**Kick-off: sideboard cabinet with glass doors**

Our dining-room customers want a long, low cabinet that shows their tableware and keeps linen to hand. It arrives assembled. The owner only levels it and fixes it to the wall. We expect to sell 300 a year.

**Room and contents**
- It fits a space 2,250 mm long and 950 mm high, and reaches no more than 480 mm from the wall, handles included.
- Plates 300 mm across and bottles 280 mm tall fit on two levels.
- Leave 95 mm clear underneath for a robot cleaner coming from the front.
- Floors may be 10 mm out of level.

**Loads**
- Top: 60 kg standing across its depth, over any half metre of its length.
- Each storage level: 20 kg spread over either half, with no more than 5 mm of sag.
- Two people carry it, so it weighs at most 80 kg.

**Doors**
- The whole front can stand open at once, every door at 90 degrees or more.
- A door opens with 10 to 25 N at the handle.
- Gaps round shut doors are 6 mm at most.
- An open door takes 70 N at its handle against the end of its swing.
- Glass is toughened to EN 12150. A broken pane can be changed with hand tools.

**Stability**
- Empty and not yet fixed, it stands with every door open.
- Fixed to the wall, it does not tip with a 20 kg child hanging on the outer edge of an open door.

**Cost and making**
- Works cost is at most 650 euros, with 5,000 euros for tooling.
- The maker is a small steel-furniture workshop that builds in batches. Its press brake cannot fold a tray two metres long.

Use is indoors and dry, with wiping by a damp cloth.

**Design reasoning**

## What the loads ask for

The top load is 60 × 9.81 = 589 N. It stands across the depth, so about 294 N reaches the front. The hard places are the middle of a door bay and the middle of the cabinet.

The doors set the stability. They weigh about 5.1 kg each and hang forward of the feet when open, so door width counts as well as door weight.

## Choosing the layout

I settle on 2007 × 406 × 838 mm, with a body 1980 × 380 mm under an overhanging top.

| Question | Chosen | Alternative and why it loses |
|---|---|---|
| Front | Four hinged doors, 472.5 mm wide | Two sliding doors open only half the front. Two hinged doors 960 mm wide, at the same total weight, put the centre of mass only about 11 mm behind the front feet. |
| Levels | Floor and one shelf | Two evenly spaced shelves leave about 252 mm a level even at the 950 mm height limit; bottles need 280 mm. |
| Top | 1 mm sheet on a tube frame | A folded tray is beyond the brake. A plain 4 mm plate brings the cabinet to about 86 kg. |
| Middle support | A fifth leg, set back | Without it the front sags up to 26 mm as a simple beam, and the doors have 5 mm. |
| Pane fixing | Screwed inner frame | Bonded glass has to be cut out and a new pane glued in. |

## A frame that keeps the door gaps

Posts and main rails are 20 × 20 × 1.2 mm tube. At mid-bay the front rail and the top's 18 mm tube bend together: 294 × 960/4 = 70.6 Nm over 8,150 mm⁴, or 87 MPa and 3.2 mm of sag. S235 yields at 235 MPa.

Over the centre upright, the middle cross rail bends about the set-back leg. Half the top load plus about 175 N of doors, shelf and top gives 469 × 170/506 = 158 MPa.

The back has no upright. The bare rear tubes would sag about 26 mm over 1940 mm, so the 1 mm back sheet is welded on as a deep web.

The shelf has flat tubes at its front and middle, and a 20 mm rail behind. With 20 kg over one half, the middle tube takes about 93 N and sags 3.2 mm; its bearer adds 0.3 mm.

## Doors that stay square round glass

Each door is a mitred flat-tube frame with a welded X, which takes the racking that would otherwise reach the pane. All four doors share one size and one jig, which serves the cost limit.

The 4 mm pane has 2.95 mm of room at each edge for its ±2 mm tolerance. Rubber channel grips it, and a folded retainer presses the channel's fins. Five screws along each stile hold the retainer, so a pane comes out with a screwdriver. Stile walls are 1.2 mm, more than the screws' 1.1 mm pitch.

## Swing, stops and catch

Two lift-off hinges stand 460 mm apart, with their axis 6 mm in front of the frame. An open door lifts off its 22 mm pins within the 25 mm under the top. A shut one is trapped by the upper rail, 5 mm above it.

An outer door swings to 212 degrees, where its stile meets the post. A middle door alone reaches 177 degrees, where its pull lands on a rubber buffer on its neighbour's pane.

A magnet under the shelf's front edge meets each retainer's lip. It holds the door and sets it flush.

## Pieces and how they are made

| Pieces | Material | Process and what it asks |
|---|---|---|
| Posts, main rails, upright, middle leg | S235 tube 20 × 20 × 1.2 | Sawn square to stops; few lengths |
| Top frame and bearers | S235 tube 18 × 18 × 1 | Sawn; frame mitred at 45 degrees |
| Door stiles; door and shelf rails | S235 tube 25 × 12, wall 1.2; 1 | Sawn; screw pilots drilled after welding |
| Braces, shelf bearers | S235 tube 12 × 12 × 0.8 | Sawn; one plain cut at each end |
| Gussets, foot plates | S235 plate, 2 mm | Laser cut |
| Top, floor, shelf, back; ends | DC01, 1 mm; 0.8 mm | Laser cut flat; floor and shelf notched with 1.5 mm of play |
| Retainers | DC01, 0.8 mm | Laser cut and folded; open corners |
| Pulls | Cast steel | Investment cast; small wax die, parted in the plane of the bow |
| Pull studs, magnet holders | S235 bar | Turned; chamfered ends |
| Gaskets | EPDM | Cut from one extruded channel |

Three hundred a year does not pay for press dies. Steel parts are powder coated after welding, with threads and hinge pins masked.

## Bought parts

Panes, weld-on hinges rated 30 kg a pair, M8 levelling feet and weld nuts, 25 N pot magnets, setting blocks, buffers, screws, rivet nuts, two 1 kN wall straps and two 200 mm nylon cable ties with tags.

## Order of assembly

1. Weld nuts to foot plates and plates to legs, then add the lower rails, gussets and upright.
2. Drop in the floor. Add the shelf's rails, magnet holders and sheet while the body is open above.
3. Add the upper rails, the separately welded top, the ends and the back.
4. Weld the doors in their jig. Shim them in place, tack both hinge halves, lift the doors off and finish the welds. Drill the screw pilots.
5. Dress the welds and coat.
6. Fit feet, straps and magnets. Glaze the doors and drop them on their pins.
7. Shut the doors and draw a tagged cable tie snug round the two pulls of each bay.

## Check against the brief

| Target | Verdict |
|---|---|
| Room | Met: 2007 mm long, 838 mm high, 434 mm deep over the pulls |
| Plates and bottles | Met: about 350 mm deep; 311 mm high at the lowest point, under the magnet holders |
| Clear underneath | Met: 107 mm, or 104.5 mm with the feet run in |
| Uneven floor | Met: a leg extends 13 mm and shortens 2.5 mm |
| Top, 60 kg | Met by calculation: 158 MPa at the middle cross rail, or about 190 MPa if each level also carries its 20 kg |
| Levels, 20 kg each | Shelf met by calculation: about 3.5 mm. Floor to be tested: an estimated 1 mm in the sheet and 1 mm in its long rails |
| Mass | Met: 70 kg |
| All doors at 90 degrees | **Missed**: the middle pair's pulls meet at about 87 degrees each. Either door alone passes 90. The middle doors need flat pulls at most 16 mm proud, as each has 12.5 + 6 = 18.5 mm to the centre line at 90 degrees; this costs finger room and a second kind of pull, and their grip and the buffers' height have to be tried |
| Opening force | To be tested: the magnet may give 10 N or less on a coated 0.8 mm lip, which then needs a thicker steel strike |
| Gaps | Met as drawn: 5 mm. Not shown as built: the 1 mm left has to cover welding error and the lower rail's sag, so the shims must be sized for both |
| 70 N at the end of swing | To be tested: on an outer door, 70 × 462.5/21.6 = 1,500 N on the post and about 715 N on each hinge, for which the tube walls and welds have to be worked out first; a middle door puts about 70 N on its neighbour's pane |
| Glass | Pane change met: a screwdriver frees the retainer. The panes are bought toughened, but their order line has yet to name EN 12150 |
| Standing with doors open | Met, narrowly: (20.4 × 435 − 49.5 × 40)/70 = 98 mm forward of centre, 82 mm behind the front feet |
| Child on a door | Straps met by calculation: 96 − 56 = 40 Nm; hanging 371 mm behind the front feet, they take 108 N together. Hinges and wall fixing to be tested |
| Cost and tooling | Not costed; both sums are needed before release, with the wax die, gasket die and door jig in the tooling. Served by one door size, stock tube, bought hinges and no press dies |

Of four weak spots I accept one, the missing dust seal. An outer door stops steel on steel, so one flung open can mark the coat, and damp wiping can then rust it. That stays open until the post gets a plastic strip where the stile lands. Until the straps are fixed, about 115 N down on an open door's edge tips the empty cabinet when all four doors stand open. It therefore leaves the works with the two pulls of each bay tied together, and a tag on each tie tells the owner to cut it only once both wall straps hold. The plastic strips, the ties and the flat middle pulls are not in the model below yet, and it can't be released without them. The 5 mm gaps have no dust seal. The pulls that spoil the 90 degrees stand 41 mm proud, which leaves room for fingers.

design.py (build123d, millimetres) builds the pieces and their assembly, and ends with product, the parts list, where each made piece names the folder of its shop programs. Its other words: bodies: what moves as one, the first standing still; joins: how the copies of a body hold; joints: a tree, each at 0 in the pose drawn; holds_by: the pair that keeps a setting, or hand, or load; lifts_off: kept on by its weight, or free to be pulled out; stops: copies that meet at the end of a range; order: each copy with the way it comes from, and how far; show: about six seconds of the product at work; comes_out: pulls right out; carries: the load of its use; yearly: how many are made in a year; spec: the ratings, loads, sizes and flows of such a product.

FILE: design.py
"""Sideboard of welded steel tube and sheet, with four glazed X-braced doors."""
from math import acos, asin, atan2, cos, degrees, hypot, radians, sin, tan

from build123d import *


LENGTH, DEPTH, HEIGHT = 2007, 406, 838
BASE = (Align.CENTER, Align.CENTER, Align.MIN)

# Stock. A tube is its width, depth, wall and corner radius.
TUBE, FLAT_W, FLAT_H = 20, 25, 12
FRAME_TUBE = (TUBE, TUBE, 1.2, 2)
FLAT_TUBE = (FLAT_W, FLAT_H, 1, 2)
STILE_TUBE = (FLAT_W, FLAT_H, 1.2, 2)  # more than one pitch of the tapping screws
SMALL_TUBE = (FLAT_H, FLAT_H, 0.8, 1.5)
DECK_T, SKIN_T, PLATE_T = 1, 0.8, 2  # decks and back, ends and retainers, leg plates
CORNER_R = FRAME_TUBE[3]  # floor, back and ends stop where a tube's corner begins
PLAY = 1.5  # between a sheet and the welded tubes that it drops past

# Top: a sheet on a mitred frame of tube, which overhangs the body. The sheet runs out flush with the frame; the groove over the
# tubes' corners is welded shut all round and ground smooth, so the rim is one closed, rounded edge. The bead is left off
TOP_EDGE = 19
EDGE = TOP_EDGE - DECK_T
EDGE_TUBE = (EDGE, EDGE, 1, 2)
TOP_RAIL_L, TOP_END_L, MITRE = LENGTH - EDGE, DEPTH - EDGE, 45  # centre-line lengths
TOP_BEARERS, TOP_BEARER_L = 5, DEPTH - 2 * EDGE

# Frame
FRAME_L, FRAME_D, CLEARANCE = 1980, 380, 107
FRAME_TOP, FRONT = HEIGHT - TOP_EDGE, -FRAME_D / 2
POST_X, POST_Y = (FRAME_L - TUBE) / 2, (FRAME_D - TUBE) / 2
LONG_RAIL_L, CROSS_RAIL_L = FRAME_L - 2 * TUBE, FRAME_D - 2 * TUBE
LOWER_Z, UPPER_Z = CLEARANCE + TUBE / 2, FRAME_TOP - TUBE / 2
FLOOR_Z = CLEARANCE + TUBE
FLOOR_RAILS = 5
UPRIGHT_L = FRAME_TOP - TUBE - FLOOR_Z
SKIN_H, SKIN_Z = FRAME_TOP - CLEARANCE - 2 * CORNER_R, (FRAME_TOP + CLEARANCE) / 2
GUSSET, GUSSET_TOE = 65, 3
CORNERS = [(i, j) for i in (-1, 1) for j in (-1, 1)]

# Feet: M8 levelling glides in DIN 929 weld nuts; a nylon patch on the thread keeps the setting
FOOT_M, FOOT_PITCH, FOOT_STUD = 8, 1.25, 25
FOOT_D, FOOT_H = 16, 6.5
FOOT_AF, FOOT_RISE = 14, 2.5  # flats for an ordinary spanner, and how far a leg can be shortened
WELD_NUT_AF, WELD_NUT_H, PILOT_D, PILOT_H = 14, 6.5, 10.4, 0.9
FOOT_PLATE, FOOT_PLATE_Z = 28, FOOT_H + FOOT_RISE
LEG_Z = FOOT_PLATE_Z + PLATE_T
POST_L, MIDDLE_LEG_L = FRAME_TOP - LEG_Z, CLEARANCE - LEG_Z
LEGS = [(i * POST_X, j * POST_Y) for i, j in CORNERS] + [(0, 0)]

# Two straps tie the upper rear rail to the wall against tipping; they hang free as delivered
STRAP_X, STRAP_L, STRAP_W, STRAP_T, STRAP_EYE = 800, 150, 20, 1.5, 5.5
STRAP_M, STRAP_PITCH, STRAP_SCREW_L = 5, 0.8, 16  # ISO 7380 M5
RIVET_HOLE, RIVET_BODY, RIVET_HEAD, RIVET_L, RIVET_NECK, RIVET_THREAD = 7, 6.9, 10, 12, 5.6, 5.5  # blind rivet nut M5
RIVET_NOTCH = 16  # in the back, for the setting tool's nose

# Shelf
SHELF_Z, SHELF_FRONT = 467, -163  # top and front of its rails
SHELF_RAIL_L = (LONG_RAIL_L - FLAT_H) / 2
SHELF_BEARER_X = (LONG_RAIL_L + FLAT_H) / 2

# Doors
GAP = 5
BAY = (LONG_RAIL_L - TUBE) / 2
BAY_X = (BAY + TUBE) / 2
DOOR_W, DOOR_H = (BAY - 3 * GAP) / 2, UPRIGHT_L - DECK_T - 2 * GAP
DOOR_Z = FLOOR_Z + DECK_T + GAP + DOOR_H / 2
STILE_L, DOOR_RAIL_L = DOOR_H - FLAT_W, DOOR_W - FLAT_W  # centre-line lengths
BRACE_LEAN = 33  # from upright; the bars land on the rails, beside the window's corners
LONG_BRACE_L = (DOOR_H - 2 * FLAT_W) / cos(radians(BRACE_LEAN))
CROSS_MITRE = 90 - 2 * BRACE_LEAN
SHORT_BRACE_L = (LONG_BRACE_L - FLAT_H / cos(radians(CROSS_MITRE))) / 2

# Glazing
RETAINER_INSET, RETAINER_H, RETAINER_LIP, LIP_R = 10, 13, 14, 1
RETAINER_W, RETAINER_L = DOOR_W - 2 * RETAINER_INSET, DOOR_H - 2 * RETAINER_INSET
RETAINER_FLANGE = RETAINER_INSET - 0.5
RETAINER_END_H = RETAINER_H - 0.5  # the end walls stay clear, so that the flanges seat
SCREWS, SCREW_PITCH, SCREW_EDGE = 5, 155, 4.5  # along each stile
SCREW_X = DOOR_W / 2 - SCREW_EDGE  # both rows are drilled once the door is welded
SCREW_ZS = [(n - (SCREWS - 1) / 2) * SCREW_PITCH for n in range(SCREWS)]
SCREW_D, SCREW_L, SCREW_PILOT, SCREW_CLEAR = 2.9, 6.5, 2.3, 4  # ISO 7049 ST2.9, with play for the retainer's bends
PANE_W, PANE_H, GLASS_T = 445, 633.5, 4  # 3 of room at each edge, for the +-2 of EN 12150
REBATE = RETAINER_H - SKIN_T
GLASS_Y = FLAT_H + REBATE / 2
GASKET_LAP, GASKET_WALL, GASKET_BACK, GASKET_GRIP = 9.5, 2, 1, 0.3
FIN_ROOT, FIN_W, FIN_LEAN, FIN_SQUEEZE = 1, 2, 3, 0.6
LONG_GASKET_L, SHORT_GASKET_L = PANE_H + 2 * GASKET_BACK, PANE_W - 2 * GASKET_LAP
BLOCK_L, BLOCK_T, BLOCK_X = 40, 2, 175  # the pane stands on two setting blocks, 1 to 3 thick to suit it

# Pulls
PULL_D, PULL_R, PULL_SLANT, PULL_RISE = 5, 6, 75, 25
PULL_L, PULL_GRIP, PULL_SWELL = 100, 46, 7.5
STUD_D, STUD_HEAD, STUD_NECK, STUD_L, STUD_EYE, CHAMFER = 10, 11, 8, 18, 5.3, 0.5
SPIGOT_D, SPIGOT_L, SPIGOT_HOLE = 6, FLAT_H - 0.5, 6.5  # through both walls of the stile, plug welded behind
EYE_Z, STUD_PITCH = STUD_L - STUD_HEAD / 2, PULL_L - STUD_D

# Weld-on lift-off hinges of drop section, 12 x 15 x 60. The barrel lies over the gap between post and stile:
# the flank of each half lies flat on its own tube's face, and its round back clears the other's corner by over 1.
HINGE_D, HINGE_TAIL, HINGE_PIN, HINGE_LIFT, HINGE_RING, HINGE_NOSE = 12, 9, 7, 22, 1, 4
HINGE_L, HINGE_Z, HINGE_PROUD = 60, 230, HINGE_D / 2
HINGE_Y = FRONT - HINGE_PROUD
FLANK = degrees(acos(HINGE_D / 2 / HINGE_TAIL))
OUTER_X, INNER_X = (LONG_RAIL_L - GAP) / 2, (TUBE + GAP) / 2
DOORS = [(-OUTER_X, 1, 92), (-INNER_X, -1, 87), (INNER_X, 1, 83), (OUTER_X, -1, 113)]  # hinge x, hand, angle

# A clear stick-on buffer on each middle pane takes the other middle door's pull, wherever it can reach the glass
BUFFER_D, BUFFER_TIP, BUFFER_H, BUFFER_GAP = 20, 16.8, 10, 1
BUFFER_X = (DOOR_W - BUFFER_D) / 2 - FLAT_W - BUFFER_GAP
PANE_FRONT = GLASS_Y - GLASS_T / 2

# Catches: countersunk pot magnets, which meet the retainers' lips
MAGNET_D, MAGNET_T, MAGNET_BORE, MAGNET_X = 12, 4.5, 3.4, 20
MAGNET_Y = FRONT + FLAT_H + RETAINER_H + MAGNET_T
HOLDER_D, HOLDER_L = 16, 14
HOLDER_M, HOLDER_PITCH = 3, 0.5  # tapped right through
MAGNET_SCREW_L, MAGNET_HEAD, MAGNET_SINK = 10, 6.72, 0.3  # ISO 10642 M3, set with thread lock


def sawn_tube(section, length, start=0, end=0):
    """A tube along z about its middle; start and end are the mitres across its width."""
    w, h, wall, r = section
    with BuildPart() as tube:
        with BuildSketch():
            RectangleRounded(w, h, r)
            RectangleRounded(w - 2 * wall, h - 2 * wall, r - wall, mode=Mode.SUBTRACT)
        extrude(amount=length / 2 + 2 * w, both=True)
        split(bisect_by=Plane((0, 0, -length / 2), z_dir=(-tan(radians(start)), 0, 1)), keep=Keep.TOP)
        split(bisect_by=Plane((0, 0, length / 2), z_dir=(-tan(radians(end)), 0, 1)), keep=Keep.BOTTOM)
    return tube.part


def folded_edge(plane, points, t, length):
    """A flange and its opposite, from the middle line of the sheet; the inside radius is t."""
    with BuildPart() as edge:
        with BuildSketch(plane):
            with BuildLine():
                FilletPolyline(*points, radius=1.5 * t)
            trace(line_width=t)
            mirror(about=Plane.YZ)
        extrude(amount=length / 2, both=True)
    return edge.part


def make_post():
    return sawn_tube(FRAME_TUBE, POST_L)


def make_middle_leg():
    return sawn_tube(FRAME_TUBE, MIDDLE_LEG_L)


def make_long_rail():
    return sawn_tube(FRAME_TUBE, LONG_RAIL_L)


def make_rear_rail():
    with BuildPart() as rail:
        add(make_long_rail())
        with BuildSketch(Plane.XZ):  # for the rivet nuts, in the rear wall
            with GridLocations(0, 2 * STRAP_X, 1, 2):
                Circle(RIVET_HOLE / 2)
        extrude(amount=-TUBE, mode=Mode.SUBTRACT)
    return rail.part


def make_cross_rail():
    return sawn_tube(FRAME_TUBE, CROSS_RAIL_L)


def make_upright():
    return sawn_tube(FRAME_TUBE, UPRIGHT_L)


def make_top_rail():
    return sawn_tube(EDGE_TUBE, TOP_RAIL_L, -MITRE, MITRE)


def make_top_end():
    return sawn_tube(EDGE_TUBE, TOP_END_L, -MITRE, MITRE)


def make_top_bearer():
    return sawn_tube(EDGE_TUBE, TOP_BEARER_L)


def make_shelf_bearer():
    return sawn_tube(SMALL_TUBE, CROSS_RAIL_L)


def make_shelf_rail():
    return sawn_tube(FLAT_TUBE, SHELF_RAIL_L)


def make_foot_plate():
    with BuildPart() as plate:
        with BuildSketch():
            RectangleRounded(FOOT_PLATE, FOOT_PLATE, 1)
            Circle(PILOT_D / 2 + 0.15, mode=Mode.SUBTRACT)  # takes the weld nut's pilot
        extrude(amount=PLATE_T)
    return plate.part


def make_gusset():
    with BuildPart() as gusset:
        with BuildSketch():
            Polygon((0, 0), (GUSSET, 0), (GUSSET, GUSSET_TOE), (GUSSET_TOE, GUSSET), (0, GUSSET), align=None)
        extrude(amount=PLATE_T)
    return gusset.part


def make_floor():
    notch = TUBE + 2 * PLAY
    with BuildPart() as floor:
        with BuildSketch():
            Rectangle(FRAME_L - 2 * CORNER_R, FRAME_D - 2 * CORNER_R)
            with GridLocations(2 * POST_X, 2 * POST_Y, 2, 2):
                Rectangle(notch, notch, mode=Mode.SUBTRACT)
            with Locations((0, -POST_Y)):
                Rectangle(notch, notch, mode=Mode.SUBTRACT)
        extrude(amount=DECK_T)
    return floor.part


def make_shelf():
    front, back, notch = SHELF_FRONT + CORNER_R, FRAME_D / 2 - PLAY, TUBE + 2 * PLAY
    with BuildPart() as shelf:
        with BuildSketch():
            with Locations((0, (front + back) / 2)):
                Rectangle(FRAME_L - 2 * PLAY, back - front)
            with Locations((-POST_X, POST_Y), (POST_X, POST_Y)):
                Rectangle(notch, notch, mode=Mode.SUBTRACT)
        extrude(amount=DECK_T)
    return shelf.part


def make_end_panel():
    with BuildPart() as panel:
        Box(FRAME_D - 2 * CORNER_R, SKIN_H, SKIN_T, align=BASE)
    return panel.part


def make_back():
    with BuildPart() as back:
        with BuildSketch():
            Rectangle(FRAME_L - 2 * CORNER_R, SKIN_H)
            with Locations([(i * STRAP_X, SKIN_H / 2) for i in (-1, 1)]):
                SlotCenterToCenter(TUBE - 2 * CORNER_R, RIVET_NOTCH, rotation=90, mode=Mode.SUBTRACT)
        extrude(amount=DECK_T)
    return back.part


def make_top():
    with BuildPart() as top:
        with BuildSketch():
            RectangleRounded(LENGTH, DEPTH, 1)
        extrude(amount=DECK_T)
    return top.part


def make_hinge_stile():
    with BuildPart() as stile:
        add(sawn_tube(STILE_TUBE, STILE_L, -MITRE, MITRE))
        with BuildSketch(Plane.XZ):  # pilot holes in the rear wall
            with Locations([(FLAT_W / 2 - SCREW_EDGE, z) for z in SCREW_ZS]):
                Circle(SCREW_PILOT / 2)
        extrude(amount=-FLAT_H, mode=Mode.SUBTRACT)
    return stile.part


def make_pull_stile():
    with BuildPart() as stile:
        add(make_hinge_stile())
        with Locations(Plane.XZ):
            with GridLocations(0, STUD_PITCH, 1, 2):
                Hole(SPIGOT_HOLE / 2)
    return stile.part


def make_door_rail():
    return sawn_tube(FLAT_TUBE, DOOR_RAIL_L, -MITRE, MITRE)


def make_long_brace():
    return sawn_tube(SMALL_TUBE, LONG_BRACE_L, -BRACE_LEAN, -BRACE_LEAN)


def make_short_brace():
    return sawn_tube(SMALL_TUBE, SHORT_BRACE_L, -CROSS_MITRE, BRACE_LEAN)


def make_retainer():  # its corners stay open by the width of a bend
    t = SKIN_T
    a, b = RETAINER_W / 2 - 2 * t, RETAINER_L / 2 - 2 * t
    with BuildPart() as retainer:
        with BuildSketch():  # the lip
            Rectangle(2 * a, 2 * b)
            RectangleRounded(RETAINER_W - 2 * RETAINER_LIP, RETAINER_L - 2 * RETAINER_LIP, LIP_R, mode=Mode.SUBTRACT)
        extrude(amount=t)
        side, end, seat = a + 1.5 * t, b + 1.5 * t, RETAINER_H - t / 2
        add(folded_edge(Plane.XZ, [(a - t, t / 2), (side, t / 2), (side, seat), (RETAINER_W / 2 + RETAINER_FLANGE, seat)], t, 2 * b))
        add(folded_edge(Plane.YZ, [(b - t, t / 2), (end, t / 2), (end, RETAINER_END_H)], t, 2 * a))
        with GridLocations(2 * SCREW_X, SCREW_PITCH, 2, SCREWS):
            Hole(SCREW_CLEAR / 2)
    return retainer.part


def gasket_outline():
    """A channel that grips the pane, whose edge is at x = 0; a soft fin on each side presses on the steel."""
    side, tip = GLASS_T / 2 + GASKET_WALL, REBATE / 2 + FIN_SQUEEZE
    fin = [(FIN_ROOT, side), (FIN_ROOT + FIN_LEAN, tip), (FIN_ROOT + FIN_LEAN + FIN_W, tip), (FIN_ROOT + FIN_W, side)]
    half = [(-GASKET_BACK, side), *fin, (GASKET_LAP, side), (GASKET_LAP, GLASS_T / 2 - GASKET_GRIP), (0, GLASS_T / 2)]
    return [(x, -y) for x, y in half] + half[::-1]


def gasket(length):
    with BuildPart() as strip:
        with BuildSketch():
            Polygon(*gasket_outline(), align=None)
        extrude(amount=length / 2, both=True)
    return strip.part


def make_long_gasket():
    return gasket(LONG_GASKET_L)


def make_short_gasket():
    return gasket(SHORT_GASKET_L)


def make_pull():
    shoulder = PULL_GRIP / 2 + PULL_R * tan(radians(PULL_SLANT / 2))
    corner = shoulder + PULL_RISE / tan(radians(PULL_SLANT))
    with BuildPart() as pull:
        with BuildLine(Plane.XZ) as path:
            FilletPolyline((0, -PULL_L / 2), (0, -corner), (PULL_RISE, -shoulder), (PULL_RISE, shoulder), (0, corner), (0, PULL_L / 2), radius=PULL_R)
        with BuildSketch(Plane.XY.offset(-PULL_L / 2)):
            Circle(PULL_D / 2)
        sweep(path=path.line)
        with BuildSketch(Plane.XZ.shift_origin((PULL_RISE, 0, 0))):  # the grip swells toward its middle
            with BuildLine():
                swell = ThreePointArc((PULL_D / 2, -PULL_GRIP / 2), (PULL_SWELL / 2, 0), (PULL_D / 2, PULL_GRIP / 2))
                Polyline(swell @ 1, (0, PULL_GRIP / 2), (0, -PULL_GRIP / 2), swell @ 0)
            make_face()
        revolve(axis=Axis((PULL_RISE, 0, 0), (0, 0, 1)))
    return pull.part


def make_pull_stud():
    with BuildPart() as stud:
        Cylinder(STUD_NECK / 2, STUD_L, align=BASE)
        with Locations((0, 0, EYE_Z)):
            Cylinder(STUD_D / 2, STUD_HEAD)
        Cylinder(SPIGOT_D / 2, SPIGOT_L, align=(Align.CENTER, Align.CENTER, Align.MAX))
        rims = stud.edges().filter_by(GeomType.CIRCLE).sort_by(Axis.Z)
        chamfer([rims[0], rims[-1]], CHAMFER)
        with Locations(Plane.XZ.shift_origin((0, 0, EYE_Z))):
            Hole(STUD_EYE / 2)
    return stud.part


def make_magnet_holder():
    with BuildPart() as holder:
        Cylinder(HOLDER_D / 2, HOLDER_L, align=(Align.CENTER, Align.CENTER, Align.MAX))
        chamfer(holder.edges().filter_by(GeomType.CIRCLE), CHAMFER)
        Hole(HOLDER_M / 2)
    return holder.part


def make_pane():
    with BuildPart() as pane:
        Box(PANE_W, GLASS_T, PANE_H)
    return pane.part


def make_magnet():
    with BuildPart() as magnet:
        Cylinder(MAGNET_D / 2, MAGNET_T, align=BASE)
        with Locations((0, 0, MAGNET_T)):
            CounterSinkHole(MAGNET_BORE / 2, MAGNET_HEAD / 2 + MAGNET_SINK, counter_sink_angle=90)
    return magnet.part


def make_magnet_screw():
    r, head = HOLDER_M / 2, MAGNET_HEAD / 2
    with BuildPart() as screw:
        with BuildSketch(Plane.XZ):
            Polygon((0, 0), (0, -MAGNET_SCREW_L), (r, -MAGNET_SCREW_L), (r, r - head), (head, 0), align=None)
        revolve(axis=Axis.Z)
        with BuildSketch():
            RegularPolygon(1, 6, major_radius=False)
        extrude(amount=-1.3, mode=Mode.SUBTRACT)
    return screw.part


def make_retainer_screw():
    with BuildPart() as screw:
        with BuildSketch(Plane.XZ):
            Polygon((0, -SCREW_L), (0.3, -SCREW_L), (SCREW_D / 2, -4.2), (SCREW_D / 2, 0), (2.75, 0), (2.75, 1.4), (1.8, 2.4), (0, 2.4), align=None)
        revolve(axis=Axis.Z)
        with BuildSketch(Plane.XY.offset(2.4)):
            Rectangle(2.8, 0.6)
            Rectangle(0.6, 2.8)
        extrude(amount=-1.3, mode=Mode.SUBTRACT)
    return screw.part


def make_foot():  # a steel stud moulded into a plastic base, drawn as one
    with BuildPart() as foot:
        Cylinder(FOOT_D / 2, FOOT_H, align=BASE)
        fillet(foot.edges().filter_by(GeomType.CIRCLE), 1)
        Box(FOOT_AF, FOOT_D, FOOT_H, align=BASE, mode=Mode.INTERSECT)
        Cylinder(FOOT_M / 2, FOOT_H + FOOT_STUD, align=BASE)
    return foot.part


def make_weld_nut():
    with BuildPart() as nut:
        with BuildSketch():
            RegularPolygon(WELD_NUT_AF / 2, 6, major_radius=False)
        extrude(amount=WELD_NUT_H)
        Cylinder(PILOT_D / 2, PILOT_H, align=(Align.CENTER, Align.CENTER, Align.MAX))
        Hole(FOOT_M / 2)
    return nut.part


def make_rivet_nut():  # as sold, before its neck is folded
    with BuildPart() as nut:
        Cylinder(RIVET_HEAD / 2, DECK_T, align=BASE)
        Cylinder(RIVET_BODY / 2, RIVET_L, align=(Align.CENTER, Align.CENTER, Align.MAX))
        with Locations((0, 0, DECK_T)):
            CounterBoreHole(STRAP_M / 2, RIVET_NECK / 2, DECK_T + RIVET_L - RIVET_THREAD)
    return nut.part


def make_strap():  # its steel eyelets are drawn as plain holes
    with BuildPart() as strap:
        with BuildSketch():
            with Locations((0, (STRAP_L - STRAP_W) / 2)):
                Rectangle(STRAP_W, STRAP_L)
                with GridLocations(0, STRAP_L - STRAP_W, 1, 2):
                    Circle(STRAP_EYE / 2, mode=Mode.SUBTRACT)
        extrude(amount=STRAP_T)
    return strap.part


def make_strap_screw():
    with BuildPart() as screw:
        with BuildSketch(Plane.XZ):
            Polygon((0, -STRAP_SCREW_L), (STRAP_M / 2, -STRAP_SCREW_L), (STRAP_M / 2, 0), (4.75, 0), (4.75, 0.4), (4.3, 1.1), (1.9, 2.75), (0, 2.75), align=None)
        revolve(axis=Axis.Z)
        with BuildSketch(Plane.XY.offset(2.75)):
            RegularPolygon(1.5, 6, major_radius=False)
        extrude(amount=-2, mode=Mode.SUBTRACT)
    return screw.part


def make_buffer():
    with BuildPart() as buffer:
        Cone(BUFFER_TIP / 2, BUFFER_D / 2, BUFFER_H, align=(Align.CENTER, Align.CENTER, Align.MAX))
    return buffer.part


def make_setting_block():
    with BuildPart() as block:
        Box(BLOCK_L, GLASS_T + 2 * GASKET_WALL, BLOCK_T, align=BASE)
    return block.part


def hinge_barrel(side):
    """Half a barrel with its rounded end, above (1) or below (-1) the ring."""
    seat, long = Plane.XY.offset(side * HINGE_RING / 2), (HINGE_L - HINGE_RING) / 2
    x, y = HINGE_D / 2 * sin(radians(FLANK)), HINGE_D / 2 * cos(radians(FLANK))
    with BuildPart() as barrel:
        with BuildSketch(seat):
            Circle(HINGE_D / 2)
        extrude(amount=side * long)
        fillet(barrel.edges().sort_by(lambda e: side * e.center().Z)[-1], HINGE_NOSE)
        with BuildSketch(seat):
            Polygon((0, 0), (x, y), (0, HINGE_TAIL), (-x, y), align=None)
        extrude(amount=side * (long - HINGE_NOSE))
    return barrel.part


def make_hinge_pin():
    with BuildPart() as half:
        add(hinge_barrel(-1))
        with Locations((0, 0, -HINGE_RING / 2)):
            Cylinder(HINGE_D / 2, HINGE_RING, align=BASE)  # the thrust ring, a loose brass one in the unit as sold
        Cylinder(HINGE_PIN / 2, HINGE_LIFT, align=BASE)
        chamfer(half.edges().sort_by(Axis.Z)[-1], 0.9)
    return half.part

def make_hinge_socket():
    with BuildPart() as half:
        add(hinge_barrel(1))
        Cylinder(HINGE_PIN / 2 + 0.1, HINGE_LIFT + 1, align=BASE, mode=Mode.SUBTRACT)
    return half.part


if __name__ == "__main__":
    post, long_rail, cross_rail, gusset = make_post(), make_long_rail(), make_cross_rail(), make_gusset()
    top_rail, top_end, top_bearer = make_top_rail(), make_top_end(), make_top_bearer()
    shelf_bearer, shelf_rail, end_panel = make_shelf_bearer(), make_shelf_rail(), make_end_panel()
    foot_plate, weld_nut, foot = make_foot_plate(), make_weld_nut(), make_foot()

    rivet_nut, strap, strap_screw = make_rivet_nut(), make_strap(), make_strap_screw()
    hinge_stile, pull_stile = make_hinge_stile(), make_pull_stile()
    door_rail, long_brace, short_brace = make_door_rail(), make_long_brace(), make_short_brace()
    pane, long_gasket, short_gasket, block, buffer = make_pane(), make_long_gasket(), make_short_gasket(), make_setting_block(), make_buffer()
    retainer, retainer_screw, pull, stud = make_retainer(), make_retainer_screw(), make_pull(), make_pull_stud()
    hinge_pin, hinge_socket = make_hinge_pin(), make_hinge_socket()
    holder, magnet, magnet_screw = make_magnet_holder(), make_magnet(), make_magnet_screw()

    along_x, to_front, to_back = Rot(0, 90, 0), Rot(90, 0, 0), Rot(-90, 0, 0)
    hinges = [Pos(x, HINGE_Y, DOOR_Z) * Rot(0, 0, -hand * angle) for x, hand, angle in DOORS]
    hands = [hand for x, hand, angle in DOORS]
    # A door's origin is the middle of its front face; a half turn about y gives the opposite member.
    doors = [hinge * Pos(hand * (DOOR_W + GAP) / 2, HINGE_PROUD, 0) for hinge, hand in zip(hinges, hands)]
    halves = [door * Rot(0, turn, 0) for door in doors for turn in (0, 180)]
    pulls = [door * Pos(hand * DOOR_RAIL_L / 2, 0, 0) for door, hand in zip(doors, hands)]
    catches = [Pos(i * BAY_X + j * MAGNET_X, MAGNET_Y, SHELF_Z - FLAT_H - HOLDER_D / 2) * to_front for i, j in CORNERS]
    anchors = [Pos(i * STRAP_X, FRAME_D / 2, UPPER_Z) * to_back for i in (-1, 1)]
    shelf_z, edge_z = SHELF_Z - FLAT_H / 2, FRAME_TOP + EDGE / 2

    assembly = Compound(children=[
        *[Pos(x, y, LEG_Z + POST_L / 2) * post for x, y in LEGS[:4]],  # Post
        Pos(0, 0, LEG_Z + MIDDLE_LEG_L / 2) * make_middle_leg(),  # Middle leg-1
        *[Pos(0, j * POST_Y, z) * along_x * long_rail for j, z in ((-1, LOWER_Z), (1, LOWER_Z), (-1, UPPER_Z), (1, SHELF_Z - TUBE / 2))],  # Long rail
        Pos(0, POST_Y, UPPER_Z) * along_x * make_rear_rail(),  # Rear rail-1
        *[Pos(0, 0, LOWER_Z) * at * to_front * cross_rail for at in GridLocations(2 * POST_X / (FLOOR_RAILS - 1), 0, FLOOR_RAILS, 1)],  # Cross rail
        *[Pos(i * POST_X, 0, UPPER_Z) * to_front * cross_rail for i in (-1, 1)],  # Cross rail
        Pos(0, -POST_Y, FLOOR_Z + UPRIGHT_L / 2) * make_upright(),  # Upright-1
        *[Pos(i * POST_X, j * CROSS_RAIL_L / 2, CLEARANCE) * Rot(0, 0, -j * 90) * to_back * Pos(0, 0, -PLATE_T / 2) * gusset for i, j in CORNERS],  # Gusset
        Pos(0, 0, FLOOR_Z) * make_floor(),  # Floor-1
        *[Pos(i * SHELF_BEARER_X, 0, shelf_z) * to_front * shelf_bearer for i in (-1, 0, 1)],  # Shelf bearer
        *[Pos(i * SHELF_BEARER_X / 2, y, shelf_z) * along_x * Rot(0, 0, 90) * shelf_rail for y in (SHELF_FRONT + FLAT_W / 2, 0) for i in (-1, 1)],  # Shelf rail
        Pos(0, 0, SHELF_Z) * make_shelf(),  # Shelf-1
        *[Pos(0, j * TOP_END_L / 2, edge_z) * along_x * Rot(0, 0, j * 90) * top_rail for j in (-1, 1)],  # Top rail
        *[Rot(0, 0, turn) * Pos(TOP_RAIL_L / 2, 0, edge_z) * to_front * top_end for turn in (180, 0)],  # Top end
        *[Pos(0, 0, edge_z) * at * to_front * top_bearer for at in GridLocations(TOP_RAIL_L / (TOP_BEARERS + 1), 0, TOP_BEARERS, 1)],  # Top bearer
        Pos(0, 0, HEIGHT - DECK_T) * make_top(),  # Top-1
        *[Pos(i * FRAME_L / 2, 0, SKIN_Z) * Rot(0, 0, i * 90) * to_front * end_panel for i in (-1, 1)],  # End panel
        Pos(0, FRAME_D / 2 + DECK_T, SKIN_Z) * to_front * make_back(),  # Back-1
        *[at * rivet_nut for at in anchors],  # Rivet nut
        *[at * Pos(0, 0, DECK_T) * strap for at in anchors],  # Wall strap
        *[at * Pos(0, 0, DECK_T + STRAP_T) * strap_screw for at in anchors],  # Strap screw
        *[Pos(x, y, FOOT_PLATE_Z) * foot_plate for x, y in LEGS],  # Foot plate
        *[Pos(x, y, LEG_Z) * weld_nut for x, y in LEGS],  # Weld nut
        *[Pos(x, y, 0) * foot for x, y in LEGS],  # Levelling foot
        *[at * holder for at in catches],  # Magnet holder
        *[at * magnet for at in catches],  # Catch magnet
        *[at * Pos(0, 0, MAGNET_T - MAGNET_SINK) * magnet_screw for at in catches],  # Magnet screw
        *[Pos(x, HINGE_Y, DOOR_Z + k * HINGE_Z) * Rot(0, 0, hand * FLANK) * hinge_pin for x, hand, angle in DOORS for k in (-1, 1)],  # Hinge pin half
        *[at * Pos(0, 0, k * HINGE_Z) * Rot(0, 0, -hand * FLANK) * hinge_socket for at, hand in zip(hinges, hands) for k in (-1, 1)],  # Hinge socket half
        *[at * Rot(0, 90 + 90 * hand, 0) * Pos(DOOR_RAIL_L / 2, FLAT_H / 2, 0) * hinge_stile for at, hand in zip(doors, hands)],  # Hinge stile
        *[at * Rot(0, 90 - 90 * hand, 0) * Pos(DOOR_RAIL_L / 2, FLAT_H / 2, 0) * pull_stile for at, hand in zip(doors, hands)],  # Pull stile
        *[at * Pos(0, FLAT_H / 2, -STILE_L / 2) * along_x * door_rail for at in halves],  # Door rail
        *[at * Pos(0, FLAT_H / 2, 0) * Rot(0, -BRACE_LEAN, 0) * long_brace for at in doors],  # Long brace
        *[at * Rot(0, BRACE_LEAN, 0) * Pos(0, FLAT_H / 2, (LONG_BRACE_L - SHORT_BRACE_L) / 2) * short_brace for at in halves],  # Short brace
        *[at * Pos(0, -EYE_Z, 0) * Rot(0, 0, -90) * pull for at in pulls],  # Pull
        *[at * Pos(0, 0, k * STUD_PITCH / 2) * to_front * stud for at in pulls for k in (-1, 1)],  # Pull stud
        *[at * Pos(0, GLASS_Y, 0) * pane for at in doors],  # Pane
        *[at * Pos(-PANE_W / 2, GLASS_Y, 0) * long_gasket for at in halves],  # Long gasket
        *[at * Pos(0, GLASS_Y, PANE_H / 2) * along_x * short_gasket for at in halves],  # Short gasket
        *[at * Pos(i * BLOCK_X, GLASS_Y, SKIN_T - RETAINER_L / 2) * block for at in doors for i in (-1, 1)],  # Setting block
        *[at * Pos(hand * BUFFER_X, PANE_FRONT, 0) * to_back * buffer for at, hand in zip(doors[1:3], hands[1:3])],  # Buffer
        *[at * Pos(0, FLAT_H + RETAINER_H, 0) * to_front * retainer for at in doors],  # Retainer
        *[at * Pos(SCREW_X, FLAT_H + SKIN_T, z) * to_back * retainer_screw for at in halves for z in SCREW_ZS],  # Retainer screw
    ])


def copies(name, count, group=0):
    """The names of a piece's copies: all of them, or those of one door."""
    return [f"{name}-{group * count + n + 1}" for n in range(count)]


def joined(how, pairs):
    return [[a, b, how] for a, b in pairs]


def put(names, way=None, travel=40):
    return {"put": names, "from": way, "travel": travel} if way else {"put": names}


def door_way(d, x, y, z=0):
    """A direction on door d: x along its width, y toward its back."""
    turn = radians(-DOORS[d][1] * DOORS[d][2])
    return [x * cos(turn) - y * sin(turn), x * sin(turn) + y * cos(turn), z]


PER_DOOR = {"Hinge stile": 1, "Pull stile": 1, "Door rail": 2, "Long brace": 1, "Short brace": 2, "Pull": 1, "Pull stud": 2, "Hinge socket half": 2,
            "Pane": 1, "Long gasket": 2, "Short gasket": 2, "Setting block": 2, "Retainer": 1, "Retainer screw": 2 * SCREWS}
UP, DOWN, LEFT, RIGHT, AHEAD, BEHIND = [0, 0, 1], [0, 0, -1], [-1, 0, 0], [1, 0, 0], [0, -1, 0], [0, 1, 0]
POSTS, CROSS = copies("Post", 4), copies("Cross rail", FLOOR_RAILS + 2)
LONG = ["Long rail-1", "Long rail-2", "Long rail-3", "Rear rail-1", "Long rail-4"]  # two lower, two upper, and the shelf's
LEG_TUBES, PLATES = POSTS + ["Middle leg-1"], copies("Foot plate", 5)
BEARERS, SHELF_RAILS = copies("Shelf bearer", 3), copies("Shelf rail", 4)
TOP_RAILS, TOP_ENDS, ROOF = copies("Top rail", 2), copies("Top end", 2), copies("Top bearer", TOP_BEARERS)
BUFFERS = {1: ["Buffer-1"], 2: ["Buffer-2"]}  # by door
LOWER_CROSS, JAMBS = CROSS[:FLOOR_RAILS], ["Post-1", "Upright-1", "Upright-1", "Post-3"]

# The body's tubes and plates are MIG welded; doors, shelf bearers and sheets are TIG welded, the sheets in stitches but for
# the top's rim; the weld nuts are projection welded. One hidden side of each tube's end stays unwelded, as a vent.
# Before coating, the welds are dressed and the sheets' cut edges are linished round.
body_welds = [
    *zip(copies("Weld nut", 5), PLATES), *zip(LEG_TUBES, PLATES),
    *[(rail, leg) for rail in (LONG[0], LONG[2]) for leg in POSTS[::2]],
    *[(rail, leg) for rail in (LONG[1], LONG[3], LONG[4]) for leg in POSTS[1::2]],
    *[(rail, leg) for rail in (CROSS[0], CROSS[-2], BEARERS[0], "End panel-1") for leg in POSTS[:2]],
    *[(rail, leg) for rail in (LOWER_CROSS[-1], CROSS[-1], BEARERS[2], "End panel-2") for leg in POSTS[2:]],
    *[(cross, rail) for cross in LOWER_CROSS[1:-1] for rail in LONG[:2]],
    ("Middle leg-1", CROSS[FLOOR_RAILS // 2]), ("Upright-1", LONG[0]), ("Upright-1", LONG[2]),
    *zip(copies("Gusset", 4), POSTS), *zip(copies("Gusset", 4), [CROSS[0]] * 2 + [LOWER_CROSS[-1]] * 2),
    *[("Floor-1", rail) for rail in LONG[:2] + LOWER_CROSS],
    (BEARERS[1], "Upright-1"), (BEARERS[1], LONG[4]),
    *[(rail, bearer) for n, rail in enumerate(SHELF_RAILS) for bearer in BEARERS[n % 2:n % 2 + 2]],
    *[("Shelf-1", rail) for rail in SHELF_RAILS + BEARERS + LONG[4:]],
    *[(name, SHELF_RAILS[n // 2]) for n, name in enumerate(copies("Magnet holder", 4))],
    *[(member, rail) for member in TOP_ENDS + ROOF for rail in TOP_RAILS],
    *[("Top-1", member) for member in TOP_RAILS + TOP_ENDS + ROOF],
    *zip(TOP_RAILS + TOP_ENDS, LONG[2:4] + CROSS[-2:]), *[(bearer, rail) for bearer in ROOF for rail in LONG[2:4]],
    ("End panel-1", CROSS[0]), ("End panel-1", CROSS[-2]), ("End panel-2", LOWER_CROSS[-1]), ("End panel-2", CROSS[-1]),
    *[("Back-1", tube) for tube in POSTS[1::2] + [LONG[1], LONG[3], LONG[4]]],
    *[(pin, jamb) for d, jamb in enumerate(JAMBS) for pin in copies("Hinge pin half", 2, d)],
]


def door_welds(d):
    (hung,), (free,), rails, (long,), shorts, (bow,), studs, sockets = (copies(name, PER_DOOR[name], d) for name in list(PER_DOOR)[:8])
    return [*[(rail, member) for rail in rails for member in (hung, free, long)], *zip(shorts, rails[::-1]), *[(short, long) for short in shorts],
            *[(stud, other) for stud in studs for other in (bow, free)], *[(socket, hung) for socket in sockets]]


def door_steps(d):
    """A door is welded in its jig and glazed on the bench, then dropped on its pins."""
    of = {name: copies(name, count, d) for name, count in PER_DOOR.items()}
    front, back = door_way(d, 0, -1), door_way(d, 0, 1)
    bow = [put(of["Pull"]), put(of["Pull stud"][:1], DOWN), put(of["Pull stud"][1:], UP)]
    glass = [put(of["Pane"]), put(of["Long gasket"][:1], door_way(d, -1, 0)), put(of["Long gasket"][1:], door_way(d, 1, 0)),
             put(of["Short gasket"][:1], UP), put(of["Short gasket"][1:], DOWN)]
    return [{"group": f"door {d + 1}", "steps": [
        put(of["Hinge stile"]), put(of["Door rail"], back), put(of["Pull stile"], back),
        put(of["Long brace"], back), put(of["Short brace"], back), put(of["Hinge socket half"], front),
        {"group": f"pull {d + 1}", "steps": bow}, put([f"@pull {d + 1}"], front),
        {"group": f"glass {d + 1}", "steps": glass}, put([f"@glass {d + 1}"], back),
        {"group": f"retainer {d + 1}", "steps": [put(of["Retainer"]), put(of["Setting block"], front)]}, put([f"@retainer {d + 1}"], back),
        put(of["Retainer screw"], back), *[put([buffer], front) for buffer in BUFFERS.get(d, [])]]},
        # Both halves of each hinge are first tacked with the bare door shimmed in place, and it is lifted off again
        {"put": [f"@door {d + 1}"], "path": [[0, 0, HINGE_LIFT + 1], [0, -80, 0]]}]


# Opened right round, an outer door's stile meets its post along its whole height, a middle door's pull its neighbour's buffer.
# With both middle doors open, their pulls meet just short of a right angle each
post_corner = (TUBE + GAP / 2 - CORNER_R, HINGE_PROUD + CORNER_R)
OUTER_SWING = 180 + degrees(atan2(post_corner[1], post_corner[0]) + asin((HINGE_PROUD - CORNER_R) / hypot(*post_corner)))
grip = ((DOOR_W + GAP + DOOR_RAIL_L) / 2, EYE_Z + PULL_RISE - HINGE_PROUD)
INNER_SWING = 180 - degrees(atan2(grip[1], grip[0]) - asin((HINGE_PROUD + PANE_FRONT - BUFFER_H - PULL_SWELL / 2) / hypot(*grip)))
SWINGS = [OUTER_SWING, INNER_SWING, INNER_SWING, OUTER_SWING]
OPEN_STOPS = [["Hinge stile-1", "Post-1"], ["Pull-2", "Buffer-2"], ["Pull-3", "Buffer-1"], ["Hinge stile-4", "Post-3"]]
SHUT = {f"swing {d + 1}": -angle for d, (x, hand, angle) in enumerate(DOORS)}
AFTER = [{}, {"after": {"swing 3": SHUT["swing 3"]}}, {"after": {"swing 2": SHUT["swing 2"]}}, {}]
FOOT_HOME = -360 * FOOT_RISE / FOOT_PITCH

BLACK, S235, DC01 = "#1c1c1d paint", "mild steel S235", "steel DC01"
MADE = {S235: ["Post", "Middle leg", "Long rail", "Rear rail", "Cross rail", "Upright", "Top rail", "Top end", "Top bearer", "Shelf bearer", "Shelf rail",
               "Gusset", "Foot plate", "Hinge stile", "Pull stile", "Door rail", "Long brace", "Short brace", "Pull stud", "Magnet holder"],
        "cast steel": ["Pull"],
        DC01: ["Top", "Floor", "Shelf", "End panel", "Back", "Retainer"],
        "rubber EPDM": ["Long gasket", "Short gasket"]}
HINGE = {"bought": "weld-on lift-off hinge, drop section 12 x 15 x 60, 30 kg a pair", "material": S235, "finish": BLACK}

product = {
    "name": "Steel sideboard cabinet with four glass doors",
    "yearly": 300,
    "pieces": {
        **{name: {"folder": name.lower().replace(" ", "_"), "material": material, "finish": BLACK if "steel" in material else "black rubber"}
           for material, names in MADE.items() for name in names},
        "Pane": {"bought": f"toughened glass {PANE_W:g} x {PANE_H:g} x {GLASS_T}, edges ground", "material": "glass", "finish": "clear", "grams": 2820},
        "Setting block": {"bought": "self-adhesive glazing setting block 40 x 8 x 2", "material": "rubber EPDM", "finish": "black rubber", "grams": 0.8},
        "Buffer": {"bought": "self-adhesive rubber buffer 20 x 10, clear, 70 Shore A", "material": "polyurethane rubber", "finish": "clear", "grams": 3},
        "Hinge pin half": {**HINGE, "grams": 34},
        "Hinge socket half": {**HINGE, "grams": 20},
        "Catch magnet": {"bought": "countersunk pot magnet 12 x 4.5 for M3, 25 N", "material": "neodymium magnet", "finish": "nickel", "grams": 3.2},
        "Magnet screw": {"bought": "ISO10642 M3x10", "finish": "zinc steel"},
        "Retainer screw": {"bought": "TAPPING 2.9x6.5", "finish": "blackened steel"},
        "Weld nut": {"bought": "hexagon weld nut DIN 929 M8", "material": S235, "finish": "bare steel", "grams": 6,
                     "threads": [{"male": False, "d": FOOT_M, "pitch": FOOT_PITCH, "from": [0, 0, -PILOT_H], "to": [0, 0, WELD_NUT_H]}]},
        "Rivet nut": {"bought": "blind rivet nut M5, flat head, sheet 0.5-3, steel", "material": "zinc steel", "finish": "zinc steel", "grams": 2,
                      "threads": [{"male": False, "d": STRAP_M, "pitch": STRAP_PITCH, "from": [0, 0, RIVET_THREAD - RIVET_L], "to": [0, 0, -RIVET_L]}]},
        "Wall strap": {"bought": "furniture anti-tip strap 20 x 150 with eyelets, 1 kN, packed with its wall screw and plug", "material": "polyester webbing",
                       "finish": "black fabric", "grams": 5},
        "Strap screw": {"bought": "ISO7380 M5x16", "finish": "zinc steel"},
        "Levelling foot": {"bought": "levelling glide M8 x 25 with nylon locking patch, base 16 x 6.5 with flats 14, 100 kg",
                           "material": "zinc steel", "finish": "black plastic", "grams": 14,
                           "threads": [{"male": True, "d": FOOT_M, "pitch": FOOT_PITCH, "from": [0, 0, FOOT_H], "to": [0, 0, FOOT_H + FOOT_STUD]}]},
    },
    "bodies": {"body": POSTS,
               **{f"door {d + 1}": [copy for name, count in PER_DOOR.items() for copy in copies(name, count, d)] + BUFFERS.get(d, []) for d in range(len(DOORS))},
               **{f"foot {n}": [f"Levelling foot-{n}"] for n in range(1, len(LEGS) + 1)}},
    "joins": joined("weld", body_welds + [pair for d in range(len(DOORS)) for pair in door_welds(d)])
    # The rubber channel's legs are closer than the pane is thick, and grip it.
    + joined("clamp", [(strip, f"Pane-{d + 1}") for d in range(len(DOORS)) for name in MADE["rubber EPDM"] for strip in copies(name, 2, d)])
    + joined("glue", [(block, f"Retainer-{d + 1}") for d in range(len(DOORS)) for block in copies("Setting block", 2, d)])
    + joined("glue", [(buffer, f"Pane-{d + 1}") for d, (buffer,) in BUFFERS.items()])
    + joined("crimp", [(nut, "Rear rail-1") for nut in copies("Rivet nut", 2)]),
    # An open door stays where the hand leaves it and can be lifted off; a shut one is held by its magnet, under the upper rail
    "joints": [{"name": f"swing {d + 1}", "type": "hinge", "on": "body", "moves": f"door {d + 1}", "at": [x, HINGE_Y, DOOR_Z], "axis": [0, 0, -hand],
                "range": [-angle, SWINGS[d] - angle], "lifts_off": True, "holds_by": "hand", **AFTER[d]} for d, (x, hand, angle) in enumerate(DOORS)]
    # A foot levels from 2.5 shorter to 13 longer, with the whole nut engaged; the rest of its range takes it out. Its thread locks itself under load.
    + [{"name": f"level {n}", "type": "screw", "on": "body", "moves": f"foot {n}", "at": [x, y, LEG_Z], "axis": DOWN, "pitch": FOOT_PITCH,
        "range": [FOOT_HOME, FOOT_HOME + 360 * FOOT_STUD / FOOT_PITCH], "comes_out": True}
       for n, (x, y) in enumerate(LEGS, 1)],
    "stops": [stop for d, (x, hand, angle) in enumerate(DOORS) for stop in (
        {"joint": f"swing {d + 1}", "at": -angle, "between": [f"Retainer-{d + 1}", f"Catch magnet-{d + 1}"]},
        {"joint": f"swing {d + 1}", "at": SWINGS[d] - angle, "between": OPEN_STOPS[d]})]
    + [{"joint": f"level {n}", "at": FOOT_HOME, "between": [f"Levelling foot-{n}", plate]} for n, plate in enumerate(PLATES, 1)],
    "order": [
        put(PLATES), put(copies("Weld nut", 5), UP), put(LEG_TUBES, UP),
        put(LONG[:2], UP), put(LOWER_CROSS, UP), put(copies("Gusset", 4), DOWN, 20),
        put(["Upright-1"], UP), put(["Floor-1"], UP, HEIGHT), put(LONG[4:], BEHIND), put(BEARERS, UP), put(SHELF_RAILS, UP),
        put(copies("Magnet holder", 4), DOWN), put(["Shelf-1"], UP, HEIGHT / 2),
        put(LONG[2:4], UP), put(CROSS[-2:], UP),
        {"group": "top", "steps": [put(TOP_RAILS[:1]), put(TOP_ENDS, UP), put(TOP_RAILS[1:], UP), put(ROOF, UP), put(["Top-1"], UP)]}, put(["@top"], UP),
        put(["End panel-1"], LEFT), put(["End panel-2"], RIGHT), put(["Back-1"], BEHIND), put(copies("Hinge pin half", 8), AHEAD),
        put(copies("Levelling foot", 5), DOWN), *[put(copies(name, 2), BEHIND) for name in ("Rivet nut", "Wall strap", "Strap screw")],
        put(copies("Catch magnet", 4), AHEAD), put(copies("Magnet screw", 4), AHEAD),
        *[step for d in range(len(DOORS)) for step in door_steps(d)],
    ],
    "show": [{"move": {name: SHUT[name] for name in ("swing 1", "swing 4")}, "seconds": 1.5},
             {"move": {name: SHUT[name] for name in ("swing 2", "swing 3")}, "seconds": 1.5},
             {"move": {"swing 1": 0, "swing 2": 0}, "seconds": 1.5},
             {"move": {"swing 3": 0, "swing 4": 0}, "seconds": 1.5}],
    "carries": [{"on": ["Top-1"], "newtons": 667}, {"on": ["Shelf-1"], "newtons": 223}, {"on": ["Floor-1"], "newtons": 223}],

    "spec": {"size": [None, None, HEIGHT], "grams": 70000,
             "loads": [{"joint": "swing 1", "newtons": 80}]},  # a push on an outer door at its stop
}
